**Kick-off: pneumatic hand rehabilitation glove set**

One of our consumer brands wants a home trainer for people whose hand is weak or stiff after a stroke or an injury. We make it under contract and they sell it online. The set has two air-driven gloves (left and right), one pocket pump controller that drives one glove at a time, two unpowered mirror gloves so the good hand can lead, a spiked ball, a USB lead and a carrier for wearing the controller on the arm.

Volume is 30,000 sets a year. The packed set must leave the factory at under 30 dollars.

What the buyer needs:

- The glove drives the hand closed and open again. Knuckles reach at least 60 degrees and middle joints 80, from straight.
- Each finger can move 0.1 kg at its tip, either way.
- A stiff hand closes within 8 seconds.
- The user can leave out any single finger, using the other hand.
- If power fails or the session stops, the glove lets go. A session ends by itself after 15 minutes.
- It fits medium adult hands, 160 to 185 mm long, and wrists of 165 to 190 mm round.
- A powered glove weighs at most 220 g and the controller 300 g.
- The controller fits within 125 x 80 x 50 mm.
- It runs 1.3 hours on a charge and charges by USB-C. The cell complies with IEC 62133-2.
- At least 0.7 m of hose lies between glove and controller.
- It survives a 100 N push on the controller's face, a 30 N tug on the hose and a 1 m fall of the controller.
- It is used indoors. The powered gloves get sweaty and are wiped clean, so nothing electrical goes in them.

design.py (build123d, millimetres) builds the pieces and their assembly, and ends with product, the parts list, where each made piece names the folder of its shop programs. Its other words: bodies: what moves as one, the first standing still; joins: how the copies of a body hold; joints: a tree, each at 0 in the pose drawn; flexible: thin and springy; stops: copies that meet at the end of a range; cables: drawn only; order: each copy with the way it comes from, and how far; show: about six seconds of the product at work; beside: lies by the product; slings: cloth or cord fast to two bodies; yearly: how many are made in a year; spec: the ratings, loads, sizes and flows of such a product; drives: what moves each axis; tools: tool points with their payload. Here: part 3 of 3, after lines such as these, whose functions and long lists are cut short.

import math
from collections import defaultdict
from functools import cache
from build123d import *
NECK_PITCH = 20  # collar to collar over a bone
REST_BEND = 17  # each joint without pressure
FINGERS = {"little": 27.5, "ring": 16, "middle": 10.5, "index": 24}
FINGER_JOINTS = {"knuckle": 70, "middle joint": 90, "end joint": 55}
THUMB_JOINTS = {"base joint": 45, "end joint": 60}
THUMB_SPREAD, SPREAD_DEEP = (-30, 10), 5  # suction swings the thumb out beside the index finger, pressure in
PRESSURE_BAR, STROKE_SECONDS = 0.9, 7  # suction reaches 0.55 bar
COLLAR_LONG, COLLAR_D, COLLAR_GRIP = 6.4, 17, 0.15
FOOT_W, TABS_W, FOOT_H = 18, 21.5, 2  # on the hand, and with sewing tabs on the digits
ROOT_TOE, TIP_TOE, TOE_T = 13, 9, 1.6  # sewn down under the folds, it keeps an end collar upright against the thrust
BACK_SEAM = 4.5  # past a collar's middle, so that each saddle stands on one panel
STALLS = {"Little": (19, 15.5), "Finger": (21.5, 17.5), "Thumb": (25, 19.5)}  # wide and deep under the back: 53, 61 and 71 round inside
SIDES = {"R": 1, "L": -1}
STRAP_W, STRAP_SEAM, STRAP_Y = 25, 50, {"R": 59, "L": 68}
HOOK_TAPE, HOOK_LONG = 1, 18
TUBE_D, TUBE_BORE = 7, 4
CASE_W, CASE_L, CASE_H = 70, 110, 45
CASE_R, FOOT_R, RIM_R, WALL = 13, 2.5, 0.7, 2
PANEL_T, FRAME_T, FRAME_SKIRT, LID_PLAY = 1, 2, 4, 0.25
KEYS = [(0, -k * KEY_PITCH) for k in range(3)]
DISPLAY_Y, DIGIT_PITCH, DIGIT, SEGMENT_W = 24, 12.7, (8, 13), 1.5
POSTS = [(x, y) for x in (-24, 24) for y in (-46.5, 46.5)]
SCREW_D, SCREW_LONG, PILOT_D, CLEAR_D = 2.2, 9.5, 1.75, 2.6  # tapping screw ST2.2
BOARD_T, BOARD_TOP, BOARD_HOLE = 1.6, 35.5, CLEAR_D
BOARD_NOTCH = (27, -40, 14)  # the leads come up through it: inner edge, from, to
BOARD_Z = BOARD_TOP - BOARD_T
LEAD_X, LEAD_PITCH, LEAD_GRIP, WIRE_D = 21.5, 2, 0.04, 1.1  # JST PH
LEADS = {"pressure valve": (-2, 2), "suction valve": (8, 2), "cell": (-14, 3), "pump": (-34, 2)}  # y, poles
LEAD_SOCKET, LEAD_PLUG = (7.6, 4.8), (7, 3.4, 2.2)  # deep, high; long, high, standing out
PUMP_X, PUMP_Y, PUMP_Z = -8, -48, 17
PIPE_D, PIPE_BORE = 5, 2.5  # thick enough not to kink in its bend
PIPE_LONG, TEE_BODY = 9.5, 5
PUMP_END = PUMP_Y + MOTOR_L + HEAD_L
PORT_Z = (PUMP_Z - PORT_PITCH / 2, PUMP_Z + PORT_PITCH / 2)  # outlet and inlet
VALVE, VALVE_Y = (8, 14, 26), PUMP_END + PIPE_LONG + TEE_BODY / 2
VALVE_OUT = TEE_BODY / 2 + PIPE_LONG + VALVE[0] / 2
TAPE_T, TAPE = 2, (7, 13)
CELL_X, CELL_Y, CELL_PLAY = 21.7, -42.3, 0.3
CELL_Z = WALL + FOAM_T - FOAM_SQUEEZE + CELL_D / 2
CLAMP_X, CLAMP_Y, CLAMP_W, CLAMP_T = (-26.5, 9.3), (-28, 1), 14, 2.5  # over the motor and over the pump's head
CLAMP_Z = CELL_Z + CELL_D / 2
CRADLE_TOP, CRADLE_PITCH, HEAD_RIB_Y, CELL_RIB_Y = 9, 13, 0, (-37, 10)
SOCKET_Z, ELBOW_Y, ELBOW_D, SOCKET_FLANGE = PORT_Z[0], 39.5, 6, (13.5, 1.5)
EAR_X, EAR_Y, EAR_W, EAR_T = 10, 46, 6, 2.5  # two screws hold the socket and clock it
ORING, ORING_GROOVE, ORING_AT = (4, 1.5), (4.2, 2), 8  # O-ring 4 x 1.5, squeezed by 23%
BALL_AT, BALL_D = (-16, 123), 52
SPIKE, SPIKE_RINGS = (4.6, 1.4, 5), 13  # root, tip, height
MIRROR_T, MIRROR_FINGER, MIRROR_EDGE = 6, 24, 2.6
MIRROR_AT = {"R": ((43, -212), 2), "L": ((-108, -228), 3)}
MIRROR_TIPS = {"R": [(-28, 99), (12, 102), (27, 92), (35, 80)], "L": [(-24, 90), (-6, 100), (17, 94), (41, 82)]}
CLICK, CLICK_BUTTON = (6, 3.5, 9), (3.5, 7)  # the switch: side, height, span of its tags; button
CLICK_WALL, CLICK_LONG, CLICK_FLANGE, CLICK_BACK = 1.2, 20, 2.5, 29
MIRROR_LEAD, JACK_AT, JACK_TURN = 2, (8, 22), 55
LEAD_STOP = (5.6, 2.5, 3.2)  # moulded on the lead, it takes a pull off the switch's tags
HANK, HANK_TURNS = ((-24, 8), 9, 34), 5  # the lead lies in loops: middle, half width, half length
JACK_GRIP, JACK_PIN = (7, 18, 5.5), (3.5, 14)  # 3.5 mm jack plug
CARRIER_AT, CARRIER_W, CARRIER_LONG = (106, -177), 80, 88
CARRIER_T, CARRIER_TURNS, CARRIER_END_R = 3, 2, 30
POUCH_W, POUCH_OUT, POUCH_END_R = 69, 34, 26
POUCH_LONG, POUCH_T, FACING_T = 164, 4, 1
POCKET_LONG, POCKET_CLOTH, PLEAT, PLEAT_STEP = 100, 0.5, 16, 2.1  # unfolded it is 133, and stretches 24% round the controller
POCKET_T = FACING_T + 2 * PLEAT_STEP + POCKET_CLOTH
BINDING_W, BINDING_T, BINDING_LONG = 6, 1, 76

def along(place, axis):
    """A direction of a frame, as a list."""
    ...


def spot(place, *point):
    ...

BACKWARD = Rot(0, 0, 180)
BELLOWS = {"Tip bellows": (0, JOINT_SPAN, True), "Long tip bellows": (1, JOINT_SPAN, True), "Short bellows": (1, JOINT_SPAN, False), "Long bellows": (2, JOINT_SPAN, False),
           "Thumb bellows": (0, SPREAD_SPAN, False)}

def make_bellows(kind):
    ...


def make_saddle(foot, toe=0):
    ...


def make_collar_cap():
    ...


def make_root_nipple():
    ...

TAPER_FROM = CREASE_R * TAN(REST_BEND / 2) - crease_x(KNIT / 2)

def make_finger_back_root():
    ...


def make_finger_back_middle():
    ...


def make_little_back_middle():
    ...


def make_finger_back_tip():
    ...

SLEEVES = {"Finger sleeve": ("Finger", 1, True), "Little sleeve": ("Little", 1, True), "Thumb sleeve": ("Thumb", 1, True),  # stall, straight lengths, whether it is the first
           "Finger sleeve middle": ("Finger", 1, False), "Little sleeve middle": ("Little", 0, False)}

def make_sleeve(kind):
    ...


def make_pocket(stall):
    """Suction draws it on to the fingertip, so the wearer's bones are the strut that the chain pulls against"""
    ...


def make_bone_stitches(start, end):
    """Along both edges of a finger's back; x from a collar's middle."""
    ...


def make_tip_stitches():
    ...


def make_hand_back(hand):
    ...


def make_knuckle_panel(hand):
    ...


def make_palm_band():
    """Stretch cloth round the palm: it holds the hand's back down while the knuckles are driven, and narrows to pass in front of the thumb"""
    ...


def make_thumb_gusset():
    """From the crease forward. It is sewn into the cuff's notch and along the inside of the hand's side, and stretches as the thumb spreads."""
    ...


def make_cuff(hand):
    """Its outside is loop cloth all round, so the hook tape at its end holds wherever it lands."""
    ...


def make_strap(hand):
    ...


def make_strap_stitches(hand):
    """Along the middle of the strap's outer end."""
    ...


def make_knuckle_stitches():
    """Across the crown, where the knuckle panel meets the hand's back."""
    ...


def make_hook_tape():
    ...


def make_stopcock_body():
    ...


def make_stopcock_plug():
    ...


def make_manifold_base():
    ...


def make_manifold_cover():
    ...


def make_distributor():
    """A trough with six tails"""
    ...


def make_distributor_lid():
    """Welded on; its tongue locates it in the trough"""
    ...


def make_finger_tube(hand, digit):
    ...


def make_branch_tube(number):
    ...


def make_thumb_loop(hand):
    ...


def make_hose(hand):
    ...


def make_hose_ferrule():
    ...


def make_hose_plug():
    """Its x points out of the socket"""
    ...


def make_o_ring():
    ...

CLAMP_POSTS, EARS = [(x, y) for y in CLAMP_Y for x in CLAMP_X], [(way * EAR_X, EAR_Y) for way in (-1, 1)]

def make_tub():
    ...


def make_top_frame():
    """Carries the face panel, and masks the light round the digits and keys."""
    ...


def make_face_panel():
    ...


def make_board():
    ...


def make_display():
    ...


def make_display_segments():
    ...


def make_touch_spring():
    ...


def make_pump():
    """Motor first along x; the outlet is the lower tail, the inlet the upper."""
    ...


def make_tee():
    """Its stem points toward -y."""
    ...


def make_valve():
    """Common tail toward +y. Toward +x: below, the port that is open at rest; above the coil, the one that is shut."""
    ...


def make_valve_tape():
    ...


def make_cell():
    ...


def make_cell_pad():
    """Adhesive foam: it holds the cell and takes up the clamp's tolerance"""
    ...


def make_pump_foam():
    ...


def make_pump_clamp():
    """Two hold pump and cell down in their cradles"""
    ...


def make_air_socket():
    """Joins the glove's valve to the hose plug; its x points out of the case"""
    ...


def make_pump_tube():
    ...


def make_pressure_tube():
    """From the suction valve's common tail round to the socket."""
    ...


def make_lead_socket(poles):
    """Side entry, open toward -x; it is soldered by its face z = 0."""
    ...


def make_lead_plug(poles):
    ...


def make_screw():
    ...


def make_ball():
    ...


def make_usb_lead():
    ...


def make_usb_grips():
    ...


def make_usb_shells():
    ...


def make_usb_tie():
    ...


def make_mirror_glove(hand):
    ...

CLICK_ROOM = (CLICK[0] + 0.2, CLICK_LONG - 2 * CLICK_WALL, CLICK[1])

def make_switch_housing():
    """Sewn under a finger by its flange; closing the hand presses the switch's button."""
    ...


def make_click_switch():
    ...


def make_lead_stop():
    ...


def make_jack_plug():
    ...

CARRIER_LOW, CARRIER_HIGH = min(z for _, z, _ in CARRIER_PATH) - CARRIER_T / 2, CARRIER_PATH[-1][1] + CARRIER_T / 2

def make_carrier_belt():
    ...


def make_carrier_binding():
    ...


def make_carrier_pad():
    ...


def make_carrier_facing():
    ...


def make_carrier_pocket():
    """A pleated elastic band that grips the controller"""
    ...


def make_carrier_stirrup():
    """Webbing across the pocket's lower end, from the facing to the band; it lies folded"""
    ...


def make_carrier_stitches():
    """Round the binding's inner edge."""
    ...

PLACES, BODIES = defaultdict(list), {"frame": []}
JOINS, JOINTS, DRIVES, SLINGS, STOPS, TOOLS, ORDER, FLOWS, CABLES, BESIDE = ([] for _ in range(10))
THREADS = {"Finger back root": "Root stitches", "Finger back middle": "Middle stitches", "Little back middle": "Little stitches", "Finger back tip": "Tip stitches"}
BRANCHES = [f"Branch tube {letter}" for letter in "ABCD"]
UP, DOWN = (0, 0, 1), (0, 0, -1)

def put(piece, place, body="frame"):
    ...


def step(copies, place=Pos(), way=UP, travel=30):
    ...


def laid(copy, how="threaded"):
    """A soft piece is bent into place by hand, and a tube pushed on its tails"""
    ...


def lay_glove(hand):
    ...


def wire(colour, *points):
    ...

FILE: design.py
def lay_controller():
    along_y, board_at, top = Rot(0, 0, 90), Pos(0, 0, BOARD_Z), Pos(0, 0, BOARD_TOP)
    tub, socket = put("Tub", Pos()), put("Air socket", Pos(0, ELBOW_Y, SOCKET_Z) * along_y)
    socket_screws = [put("Screw", Pos(x, y, SOCKET_Z + EAR_T)) for x, y in EARS]
    pump, foam = put("Pump", Pos(PUMP_X, PUMP_Y, PUMP_Z) * along_y), put("Pump foam", Pos(PUMP_X, CLAMP_Y[0], PUMP_Z) * along_y * Rot(10, 0, 0))
    tees = [put("Tee", Pos(PUMP_X, VALVE_Y, z)) for z in PORT_Z]
    stems = [put("Pump tube", Pos(PUMP_X, PUMP_END, z) * along_y) for z in PORT_Z]
    # the suction valve's common tail leads to the glove, the pressure valve's is open to the room
    valves = [put("Valve", Pos(PUMP_X + way * VALVE_OUT, VALVE_Y, PUMP_Z) * Rot(0, 0, 90 + way * 90)) for way in (-1, 1)]
    arms = [[put("Pump tube", Pos(PUMP_X + way * TEE_BODY / 2, VALVE_Y, z) * Rot(0, 0, 90 - way * 90)) for z in PORT_Z] for way in (-1, 1)]
    tapes = [put("Valve tape", Pos(PUMP_X + way * VALVE_OUT, VALVE_Y, WALL + TAPE_T)) for way in (-1, 1)]
    supply = put("Pressure tube", Pos())
    cell, clamps = put("Cell", Pos(CELL_X, CELL_Y, CELL_Z) * along_y), [put("Pump clamp", Pos(0, y, CLAMP_Z)) for y in CLAMP_Y]
    pad = put("Cell pad", Pos(CELL_X, sum(CELL_RIB_Y) / 2, WALL))
    clamp_screws = [put("Screw", Pos(x, y, CLAMP_Z + CLAMP_T)) for x, y in CLAMP_POSTS]
    board, frame, panel = put("Board", board_at), put("Top frame", Pos()), put("Face panel", Pos(0, 0, CASE_H - PANEL_T))
    display = [put(piece, top * Pos(0, DISPLAY_Y, 0)) for piece in ("Display", "Display segments")]
    springs = [put("Touch spring", top * Pos(key)) for key in KEYS]
    # the sockets stand on the board and face its notch, so the leads are plugged in, and pulled, with the board in its place
    sockets, plugs = ([put(f"{piece} {poles}P", top * Pos(LEAD_X, y, 0) * Rot(0, 180, 0)) for y, poles in LEADS.values()] for piece in ("Lead socket", "Lead plug"))
    screws = [put("Screw", Pos(x, y, BOARD_Z - WALL) * Rot(180, 0, 0)) for x, y in POSTS]
    JOINS.extend([[foam, pump, "glue"], [pad, tub, "glue"], [cell, pad, "glue"], [panel, frame, "glue"], [supply, valves[0], "press"], [supply, socket, "press"]])
    JOINS.extend([one, board, "solder"] for one in (display[0], *springs, *sockets))
    JOINS.extend([plug, one, "press"] for plug, one in zip(plugs, sockets))
    JOINS.extend([stem, one, "press"] for stem, tee in zip(stems, tees) for one in (pump, tee))
    plumbing = [{"put": [pump]}, step(foam, way=(0, -1, 0), travel=40), step(stems, way=(0, 1, 0)), step(tees, way=(0, 1, 0))]
    for way, valve, tape, pair in zip((-1, 1), valves, tapes, arms):
        JOINS.extend([[tape, tub, "glue"], [tape, valve, "glue"], *([arm, one, "press"] for arm, tee in zip(pair, tees) for one in (tee, valve))])
        plumbing += [step(pair, way=(way, 0, 0)), step(valve, way=(way, 0, 0))]
    ORDER.extend([{"put": [tub]}, {"put": [socket], "path": [[0, -4, 0], [0, 0, 45]]}, step(socket_screws, travel=45), step([*tapes, pad], travel=50),
                  {"group": "pump", "steps": plumbing}, step("@pump", travel=50), laid(supply), step(cell, travel=50), step(clamps), step(clamp_screws),
                  {"group": "board", "steps": [{"put": [board]}, step(display), step(springs), step(sockets)]}, {"put": ["@board"], "path": [[0, -2.6, 0], [0, 0, 25]]},
                  {"put": plugs, "path": [[LEAD_PLUG[0] - 1, 0, 0], [0, 0, 15]]}, step(frame), step(screws, way=DOWN, travel=45), step(panel)])

    # leads: each from its part along the wall, where its slack lies, and up through the board's notch to its pole of the plug
    def lead(name, k, *points):
        y = LEADS[name][0] + (k - (LEADS[name][1] - 1) / 2) * LEAD_PITCH
        wire(("red", "black", "white")[k], *points, ((BOARD_NOTCH[0] + 2, y, BOARD_Z - 1), UP), ((LEAD_X + LEAD_PLUG[2], y, BOARD_TOP + LEAD_SOCKET[1] / 2), (-1, 0, 0)))

    for k in range(2):
        lead("pump", k, ((PUMP_X + 8 - 16 * k, PUMP_Y - 1.5, PUMP_Z), UP), ((PUMP_X + 15 - 12 * k, PUMP_Y + 4 + 2 * k, 31), (1, 0.6, 0)), ((21, -40.5 + 2 * k, 26), (1, 0.3, 0)))
        lead("pressure valve", k, ((PUMP_X + VALVE_OUT + VALVE[0] / 2, VALVE_Y - 4 + 2 * k, 27), (1, 0, 0)), ((28 + 1.5 * k, 7, 23 + 1.5 * k), (0, -1, 0)))
        lead("suction valve", k, ((PUMP_X - VALVE_OUT + VALVE[0] / 2, VALVE_Y + 2 + 2 * k, 28), (1, 0, 0.4)), ((8, VALVE_Y + 2 + 2 * k, 31.5), (1, 0, 0)), ((27 + 1.5 * k, 16, 27 + 1.5 * k), (0.2, -1, 0)))
    for k in range(3):
        lead("cell", k, ((CELL_X - 6, LEADS["cell"][0] + (k - 1) * LEAD_PITCH, CELL_Z + 7), (-0.3, 0, 1)), ((21, LEADS["cell"][0] + (k - 1) * LEAD_PITCH, 26), (1, 0, 0)))


def lay_accessories():
    ball = put("Ball", Pos(*BALL_AT, BALL_D / 2 + SPIKE[2]))
    lead = [put(piece, Pos()) for piece in ("USB lead", "USB grips", "USB shells", "USB tie")]
    ORDER.extend([step(ball, travel=80), step(lead)])
    BESIDE.extend([ball, *lead])
    for hand, s in SIDES.items():
        (x, y), turn = MIRROR_AT[hand]
        at = Pos(x, y, MIRROR_T) * Rot(0, 0, turn)
        glove = put(f"Mirror glove {hand}", at * Pos(0, 0, -MIRROR_T / 2) * Rot(0, 90 - s * 90, 0))
        click = at * Pos(s * MIRROR_TIPS[hand][0][0], MIRROR_TIPS[hand][0][1] - CLICK_BACK, 0)
        housing, switch = put("Switch housing", click), put("Click switch", click)
        plug_at = at * Pos(s * JACK_AT[0], JACK_AT[1], JACK_GRIP[2] / 2) * Rot(0, 0, 90 - s * JACK_TURN)
        plug, stop = put("Jack plug", plug_at), put("Lead stop", click * Pos(0, -CLICK_ROOM[1] / 2, 0))
        ((x, y), wide, long), low, hank = HANK, MIRROR_LEAD / 2 + 0.2, []
        for k in range(4 * HANK_TURNS + 2):
            u, v = ((-1, 0), (0, -1), (1, 0), (0, 1))[k % 4]
            grow = k / 4 * MIRROR_LEAD / 2
            hank.append(["frame", spot(at, s * (x + u * (wide + grow)), y + v * (long - grow), low + grow), along(at, (-s * v, u, 0))])
        CABLES.append({"d": MIRROR_LEAD, "finish": "black rubber", "through": [*(["frame", spot(click, 0, -out, LEAD_STOP[2] / 2), along(click, (0, -1, 0))] for out in (CLICK[0] / 2, CLICK_LONG / 2 + 2)),
                       *hank, ["frame", spot(at, -s * 3, 0, 2 * low), along(at, (0, 1, 0))], ["frame", list(plug_at.position), along(plug_at, (1, 0, 0))]]})
        JOINS.extend([[switch, housing, "glue"], [stop, housing, "glue"], [housing, glove, "sew"], [plug, glove, "rests"]])
        ORDER.extend([step(glove), {"group": f"{hand} switch", "steps": [{"put": [housing]}, step([switch, stop], way=DOWN)]}, step(f"@{hand} switch"), step(plug)])
        BESIDE.extend([glove, housing, switch, stop, plug])
    at = Pos(*CARRIER_AT, -CARRIER_LOW) * BACKWARD
    pouch_at = at * Pos(-CARRIER_LONG / 2 - 0.5, -CARRIER_W / 2 - POUCH_OUT, (POUCH_T - POCKET_T) / 2) * Rot(0, 0, -90)
    pad, facing = put("Carrier pad", pouch_at * Pos(0, 0, -POUCH_T)), put("Carrier facing", pouch_at)
    pocket_at = pouch_at * Pos(-POUCH_OUT - BINDING_W / 2 - POCKET_LONG / 2, 0, FACING_T)
    pocket, stirrup = put("Carrier pocket", pocket_at * Rot(0, 0, 90)), put("Carrier stirrup", pocket_at * Pos(-POCKET_LONG / 2, 0, 0))
    belt, binding = put("Carrier belt", at), put("Carrier binding", at * Pos(0, 0, CARRIER_HIGH))
    thread = put("Carrier stitches", at * Pos(0, 0, CARRIER_HIGH + BINDING_T))
    tapes = [put("Hook tape", at * Pos(-CARRIER_END_R, way * (STRAP_W / 2 + 1), CARRIER_HIGH - CARRIER_T - HOOK_TAPE / 2)) for way in (-1, 1)]
    JOINS.extend([[facing, pad, "sew"], [pocket, facing, "sew"], [stirrup, facing, "sew"], [stirrup, pocket, "sew"], [thread, binding, "sew"], *([one, belt, "sew"] for one in (pad, binding, *tapes))])
    ORDER.extend([step(belt, travel=40), step(binding), laid(thread), step(tapes, way=(-1, 0, 0), travel=50),
                  {"group": "pouch", "steps": [{"put": [pad]}, step(facing), step(stirrup), step(pocket)]}, step("@pouch", way=(0, -1, 0), travel=POUCH_LONG)])
    BESIDE.extend([pad, facing, pocket, stirrup, belt, binding, thread, *tapes])


lay_controller()
for glove_hand in SIDES:
    lay_glove(glove_hand)
lay_accessories()


def copies(piece, shape):
    return [place * shape for place in PLACES[piece]]


if __name__ == "__main__":
    assembly = Compound(children=[
        *copies("Tub", make_tub()),  # Tub
        *copies("Top frame", make_top_frame()),  # Top frame
        *copies("Face panel", make_face_panel()),  # Face panel
        *copies("Board", make_board()),  # Board
        *copies("Display", make_display()),  # Display
        *copies("Display segments", make_display_segments()),  # Display segments
        *copies("Touch spring", make_touch_spring()),  # Touch spring
        *copies("Lead socket 2P", make_lead_socket(2)),  # Lead socket 2P
        *copies("Lead socket 3P", make_lead_socket(3)),  # Lead socket 3P
        *copies("Lead plug 2P", make_lead_plug(2)),  # Lead plug 2P
        *copies("Lead plug 3P", make_lead_plug(3)),  # Lead plug 3P
        *copies("Pump", make_pump()),  # Pump
        *copies("Pump foam", make_pump_foam()),  # Pump foam
        *copies("Pump clamp", make_pump_clamp()),  # Pump clamp
        *copies("Valve", make_valve()),  # Valve
        *copies("Valve tape", make_valve_tape()),  # Valve tape
        *copies("Pump tube", make_pump_tube()),  # Pump tube
        *copies("Tee", make_tee()),  # Tee
        *copies("Pressure tube", make_pressure_tube()),  # Pressure tube
        *copies("Air socket", make_air_socket()),  # Air socket
        *copies("Cell", make_cell()),  # Cell
        *copies("Cell pad", make_cell_pad()),  # Cell pad
        *copies("Screw", make_screw()),  # Screw
        *copies("Hand back R", make_hand_back("R")),  # Hand back R
        *copies("Hand back L", make_hand_back("L")),  # Hand back L
        *copies("Knuckle panel R", make_knuckle_panel("R")),  # Knuckle panel R
        *copies("Knuckle panel L", make_knuckle_panel("L")),  # Knuckle panel L
        *copies("Palm band", make_palm_band()),  # Palm band
        *copies("Thumb gusset", make_thumb_gusset()),  # Thumb gusset
        *copies("Knuckle stitches", make_knuckle_stitches()),  # Knuckle stitches
        *copies("Cuff R", make_cuff("R")),  # Cuff R
        *copies("Cuff L", make_cuff("L")),  # Cuff L
        *copies("Strap R", make_strap("R")),  # Strap R
        *copies("Strap L", make_strap("L")),  # Strap L
        *copies("Strap stitches R", make_strap_stitches("R")),  # Strap stitches R
        *copies("Strap stitches L", make_strap_stitches("L")),  # Strap stitches L
        *copies("Hook tape", make_hook_tape()),  # Hook tape
        *copies("Finger back root", make_finger_back_root()),  # Finger back root
        *copies("Finger back middle", make_finger_back_middle()),  # Finger back middle
        *copies("Little back middle", make_little_back_middle()),  # Little back middle
        *copies("Finger back tip", make_finger_back_tip()),  # Finger back tip
        *copies("Finger sleeve", make_sleeve("Finger sleeve")),  # Finger sleeve
        *copies("Finger sleeve middle", make_sleeve("Finger sleeve middle")),  # Finger sleeve middle
        *copies("Little sleeve", make_sleeve("Little sleeve")),  # Little sleeve
        *copies("Little sleeve middle", make_sleeve("Little sleeve middle")),  # Little sleeve middle
        *copies("Thumb sleeve", make_sleeve("Thumb sleeve")),  # Thumb sleeve
        *copies("Finger pocket", make_pocket("Finger")),  # Finger pocket
        *copies("Little pocket", make_pocket("Little")),  # Little pocket
        *copies("Thumb pocket", make_pocket("Thumb")),  # Thumb pocket
        *copies("Root stitches", make_bone_stitches(COLLAR_LONG, NECK_PITCH + BACK_SEAM)),  # Root stitches
        *copies("Middle stitches", make_bone_stitches(TAPER_FROM, NECK_PITCH + BACK_SEAM)),  # Middle stitches
        *copies("Little stitches", make_bone_stitches(TAPER_FROM, BACK_SEAM)),  # Little stitches
        *copies("Tip stitches", make_tip_stitches()),  # Tip stitches
        *copies("Tip bellows", make_bellows("Tip bellows")),  # Tip bellows
        *copies("Long tip bellows", make_bellows("Long tip bellows")),  # Long tip bellows
        *copies("Short bellows", make_bellows("Short bellows")),  # Short bellows
        *copies("Long bellows", make_bellows("Long bellows")),  # Long bellows
        *copies("Thumb bellows", make_bellows("Thumb bellows")),  # Thumb bellows
        *copies("Root saddle", make_saddle(FOOT_W, ROOT_TOE)),  # Root saddle
        *copies("Hand saddle", make_saddle(FOOT_W)),  # Hand saddle
        *copies("Finger saddle", make_saddle(TABS_W)),  # Finger saddle
        *copies("Tip saddle", make_saddle(TABS_W, TIP_TOE)),  # Tip saddle
        *copies("Collar cap", make_collar_cap()),  # Collar cap
        *copies("Root nipple", make_root_nipple()),  # Root nipple
        *copies("Stopcock body", make_stopcock_body()),  # Stopcock body
        *copies("Stopcock plug", make_stopcock_plug()),  # Stopcock plug
        *copies("Manifold base", make_manifold_base()),  # Manifold base
        *copies("Manifold cover", make_manifold_cover()),  # Manifold cover
        *copies("Distributor", make_distributor()),  # Distributor
        *copies("Distributor lid", make_distributor_lid()),  # Distributor lid
        *copies("Branch tube A", make_branch_tube(0)),  # Branch tube A
        *copies("Branch tube B", make_branch_tube(1)),  # Branch tube B
        *copies("Branch tube C", make_branch_tube(2)),  # Branch tube C
        *copies("Branch tube D", make_branch_tube(3)),  # Branch tube D
        *copies("Little tube R", make_finger_tube("R", "little")),  # Little tube R
        *copies("Ring tube R", make_finger_tube("R", "ring")),  # Ring tube R
        *copies("Middle tube R", make_finger_tube("R", "middle")),  # Middle tube R
        *copies("Index tube R", make_finger_tube("R", "index")),  # Index tube R
        *copies("Thumb tube R", make_finger_tube("R", "thumb")),  # Thumb tube R

        *copies("Thumb loop R", make_thumb_loop("R")),  # Thumb loop R
        *copies("Hose R", make_hose("R")),  # Hose R
        *copies("Little tube L", make_finger_tube("L", "little")),  # Little tube L
        *copies("Ring tube L", make_finger_tube("L", "ring")),  # Ring tube L
        *copies("Middle tube L", make_finger_tube("L", "middle")),  # Middle tube L
        *copies("Index tube L", make_finger_tube("L", "index")),  # Index tube L
        *copies("Thumb tube L", make_finger_tube("L", "thumb")),  # Thumb tube L
        *copies("Thumb loop L", make_thumb_loop("L")),  # Thumb loop L
        *copies("Hose L", make_hose("L")),  # Hose L
        *copies("Hose plug", make_hose_plug()),  # Hose plug
        *copies("Hose ferrule", make_hose_ferrule()),  # Hose ferrule
        *copies("O-ring", make_o_ring()),  # O-ring
        *copies("Ball", make_ball()),  # Ball
        *copies("USB lead", make_usb_lead()),  # USB lead
        *copies("USB grips", make_usb_grips()),  # USB grips
        *copies("USB shells", make_usb_shells()),  # USB shells
        *copies("USB tie", make_usb_tie()),  # USB tie
        *copies("Mirror glove R", make_mirror_glove("R")),  # Mirror glove R
        *copies("Mirror glove L", make_mirror_glove("L")),  # Mirror glove L
        *copies("Switch housing", make_switch_housing()),  # Switch housing
        *copies("Click switch", make_click_switch()),  # Click switch
        *copies("Lead stop", make_lead_stop()),  # Lead stop
        *copies("Jack plug", make_jack_plug()),  # Jack plug
        *copies("Carrier belt", make_carrier_belt()),  # Carrier belt
        *copies("Carrier binding", make_carrier_binding()),  # Carrier binding
        *copies("Carrier pad", make_carrier_pad()),  # Carrier pad
        *copies("Carrier facing", make_carrier_facing()),  # Carrier facing
        *copies("Carrier pocket", make_carrier_pocket()),  # Carrier pocket
        *copies("Carrier stirrup", make_carrier_stirrup()),  # Carrier stirrup
        *copies("Carrier stitches", make_carrier_stitches()),  # Carrier stitches
    ])

POCKETS = [f"{stall} pocket" for stall in STALLS]  # their cloth folds at the end joints
ORANGE, ORANGE_CLOTH, BLACK_CLOTH = "#f47a16 plastic", "#fa7a1e fabric", "#161618 fabric"
MADE = {
    ("ABS", ORANGE): ["Tub", "Manifold base", "Manifold cover"],
    ("ABS", "#3a4048 plastic"): ["Top frame"],
    ("ABS", "black plastic"): ["Pump clamp", "Air socket", "Root saddle", "Hand saddle", "Finger saddle", "Tip saddle", "Collar cap", "Root nipple", "Distributor", "Distributor lid", "Switch housing"],
    ("acetal (POM)", "black plastic"): ["Hose plug"],
    ("TPU", "black plastic"): list(BELLOWS),
    ("PC", "#14181e clear"): ["Face panel"],
    ("FR4", "black"): ["Board"],
    ("stainless steel 304", "nickel"): ["Touch spring"],
    ("foam", "black foam"): ["Pump foam", "Valve tape", "Cell pad"],
    ("fabric", ORANGE_CLOTH): ["Knuckle panel R", "Knuckle panel L", "Strap R", "Strap L", *THREADS, *POCKETS],
    ("rubber CR", ORANGE_CLOTH): list(SLEEVES),  # neoprene, sold faced with cloth
    ("rubber CR", BLACK_CLOTH): ["Thumb gusset"],
    ("fabric", BLACK_CLOTH): ["Hand back R", "Hand back L", "Palm band", "Cuff R", "Cuff L", "Hook tape", "Carrier belt", "Carrier binding", "Carrier pad", "Carrier facing", "Carrier pocket", "Carrier stirrup"],
}
tube = lambda d, bore, finish="black rubber": {"bought": f"silicone tube {bore} x {d}, cut to length", "material": "silicone", "finish": finish, "tube": d}
unit = lambda name, material, finish, grams: {"bought": name, "material": material, "finish": finish, "grams": grams}
DISPLAY_NAME, COCK_NAME, USB_NAME = "two-digit seven-segment LED display 0.56 inch, white, common cathode", "three-way plastic stopcock for 4 mm tube, friction plug, vents its outlet when shut, no dead point", "USB-A to USB-C lead, 0.3 m, 2 A"


def stroke(fingers=None, thumb=None, moving=FINGERS):
    moves = {f"{finger} {joint}": angle for finger in moving for joint, angle in zip(FINGER_JOINTS, fingers or ())}
    moves |= {f"thumb {joint}": angle for joint, angle in zip(("spread", *THUMB_JOINTS), thumb or ())}
    return {f"{hand} {joint}": angle for hand in SIDES for joint, angle in moves.items()}


STRAIGHT, FIST, REST = [-REST_BEND] * 3, [most - REST_BEND for most in FINGER_JOINTS.values()], [0] * 3
# In a fist the thumb stalls on the side of the index finger, as on a key; alone, it crosses the palm, here with the loose fingers laid straight.
THUMB_OUT, THUMB_PINCH, THUMB_IN = (THUMB_SPREAD[0], -REST_BEND, -REST_BEND), (-25, 5, 9), (THUMB_SPREAD[1], *(most - REST_BEND for most in THUMB_JOINTS.values()))
finger_stopcocks = lambda angle: {f"{hand} {finger} stopcock": angle for hand in SIDES for finger in FINGERS}

product = {
    "name": "Pneumatic hand rehabilitation glove set",
    "yearly": 30000,
    "pieces": {
        **{piece: {"folder": piece.lower().replace(" ", "_"), "material": material, "finish": finish} | ({"flexible": True} if piece in POCKETS else {})
           for (material, finish), pieces in MADE.items() for piece in pieces},
        **{f"{digit.capitalize()} tube {hand}": tube(TUBE_D, TUBE_BORE) for digit in (*FINGERS, "thumb") for hand in SIDES},
        **{f"Thumb loop {hand}": tube(TUBE_D, TUBE_BORE) for hand in SIDES},
        **{f"Hose {hand}": tube(TUBE_D, TUBE_BORE) for hand in SIDES},
        **{piece: tube(PIPE_D, PIPE_BORE, "white rubber") for piece in ("Pump tube", "Pressure tube")},
        **{f"Lead {part} {poles}P": unit(f"JST PH {part}, {poles} poles, side entry, 2 A", "PA6", "white plastic", 0.3) for part in ("socket", "plug") for poles in (2, 3)},
        **{piece: tube(TUBE_D, TUBE_BORE) for piece in BRANCHES},
        **{piece: unit("polyester sewing thread, ticket 40", "fabric", "#b8500c fabric", 0.01) for piece in (*THREADS.values(), "Strap stitches R", "Strap stitches L")},
        **{piece: unit("polyester sewing thread, ticket 40", "fabric", "#3c3c40 fabric", 0.01) for piece in ("Knuckle stitches", "Carrier stitches")},
        "Tee": unit("barbed tee for 2.5 mm tube", "PP", "white plastic", 0.2),
        "Hose ferrule": unit("crimp ferrule for 7 mm hose", "aluminium", "black paint", 0.2),
        "Stopcock body": unit(COCK_NAME, "PP", "white plastic", 1),
        "Stopcock plug": unit(COCK_NAME, "acetal (POM)", "white plastic", 0.9),
        "Pump": unit("diaphragm air pump 370, pressure and vacuum, 3.7 V 5.2 W, 3.5 L/min, +110 / -65 kPa, relief set to 95 kPa", "steel", "zinc steel", 65),
        "Valve": unit("miniature three-way solenoid air valve 3.7 V 0.85 W", "steel", "zinc steel", 15),
        "Cell": unit("lithium cell 18650, 3.7 V 2400 mAh, with protection board, 10k thermistor and leads", "steel", "blue plastic", 46),
        "Display": unit(DISPLAY_NAME, "PC", "#3a4048 plastic", 3.5),
        "Display segments": unit(DISPLAY_NAME, "PC", "white plastic", 0.1),
        "Screw": {"bought": f"TAPPING {SCREW_D}x{SCREW_LONG}"},
        "O-ring": {"bought": f"ORING {ORING[0]}x{ORING[1]}"},
        "Ball": unit("spiked massage ball 62 mm", "PVC", "#fa4a1e plastic", 25),
        "USB lead": unit(USB_NAME, "TPE", "white plastic", 6),
        "USB grips": unit(USB_NAME, "TPE", "white plastic", 4),
        "USB shells": unit(USB_NAME, "steel", "nickel", 1.5),
        "USB tie": unit(USB_NAME, "TPE", "white plastic", 0.1),
        "Mirror glove R": unit("knitted stretch glove, size M, right", "fabric", BLACK_CLOTH, 20),
        "Mirror glove L": unit("knitted stretch glove, size M, left", "fabric", BLACK_CLOTH, 20),
        "Click switch": unit("click switch, 6 mm square with a tall button and solder tags for a lead, 50 mA", "PA6", "black plastic", 0.3),
        "Lead stop": unit("strain relief, moulded on a two-core lead", "PVC", "black plastic", 0.1),
        "Jack plug": unit("jack plug 3.5 mm, moulded on a two-core lead", "PVC", "black plastic", 3),
    },
    "bodies": BODIES,
    "joins": JOINS,
    "joints": JOINTS,
    "stops": STOPS,
    "drives": DRIVES,
    "slings": SLINGS,
    "tools": TOOLS,
    # Rails: USB-C 5 V 2 A feeds the TP4056 charger (0.66 A), which watches the cell's thermistor on the white lead.
    # The cell, 3.7 V, feeds the board through the 3-pole plug and a 3 A fuse: 1.7 A at most.
    # Pump, 1.4 A: pulsed by Q1 and Q4 side by side, 2-pole plug. Pressure and suction valves, 0.23 A each, one at a time: Q2 and Q3, 2-pole plugs. Each has a flyback diode.
    # At rest each valve joins its common tail to the pump's outlet, and with current to its inlet. The room's air comes through the gap round the face.
    # Pressure valve on: room to inlet, outlet to glove. Suction valve on: glove to inlet, outlet to room.
    # Both off, as after a stop, a flat cell or a blown fuse: glove and room meet at the outlet's tee, so pressure and vacuum both go.
    # Mirror switch: two-core lead to the 3.5 mm jack. The power key and the 15 minute timer turn Q1 to Q4 off.
    "cables": CABLES,
    "order": ORDER,
    "beside": BESIDE,
    "show": [{"light": True, "move": stroke(STRAIGHT, THUMB_OUT), "seconds": 0.8},
             {"move": stroke(FIST, THUMB_PINCH), "seconds": 1.4},
             {"move": stroke(STRAIGHT, THUMB_OUT), "seconds": 1.2},
             {"move": finger_stopcocks(90), "seconds": 0.4},
             {"move": stroke(thumb=THUMB_IN), "seconds": 1},
             {"move": stroke(thumb=THUMB_OUT), "seconds": 0.8},
             {"move": stroke(REST, REST) | finger_stopcocks(0), "seconds": 0.6}],
    "spec": {"grams": 670,
             "volts": 3.7, "watts": 6.3, "run_hours": 1.3, "flows": FLOWS,
             "loads": [{"in": "Long bellows-1", "bar": PRESSURE_BAR}, {"on": "Face panel-1", "newtons": 100}, {"on": "Hose plug-1", "newtons": 30, "way": [0, 1, 0]}]},
}
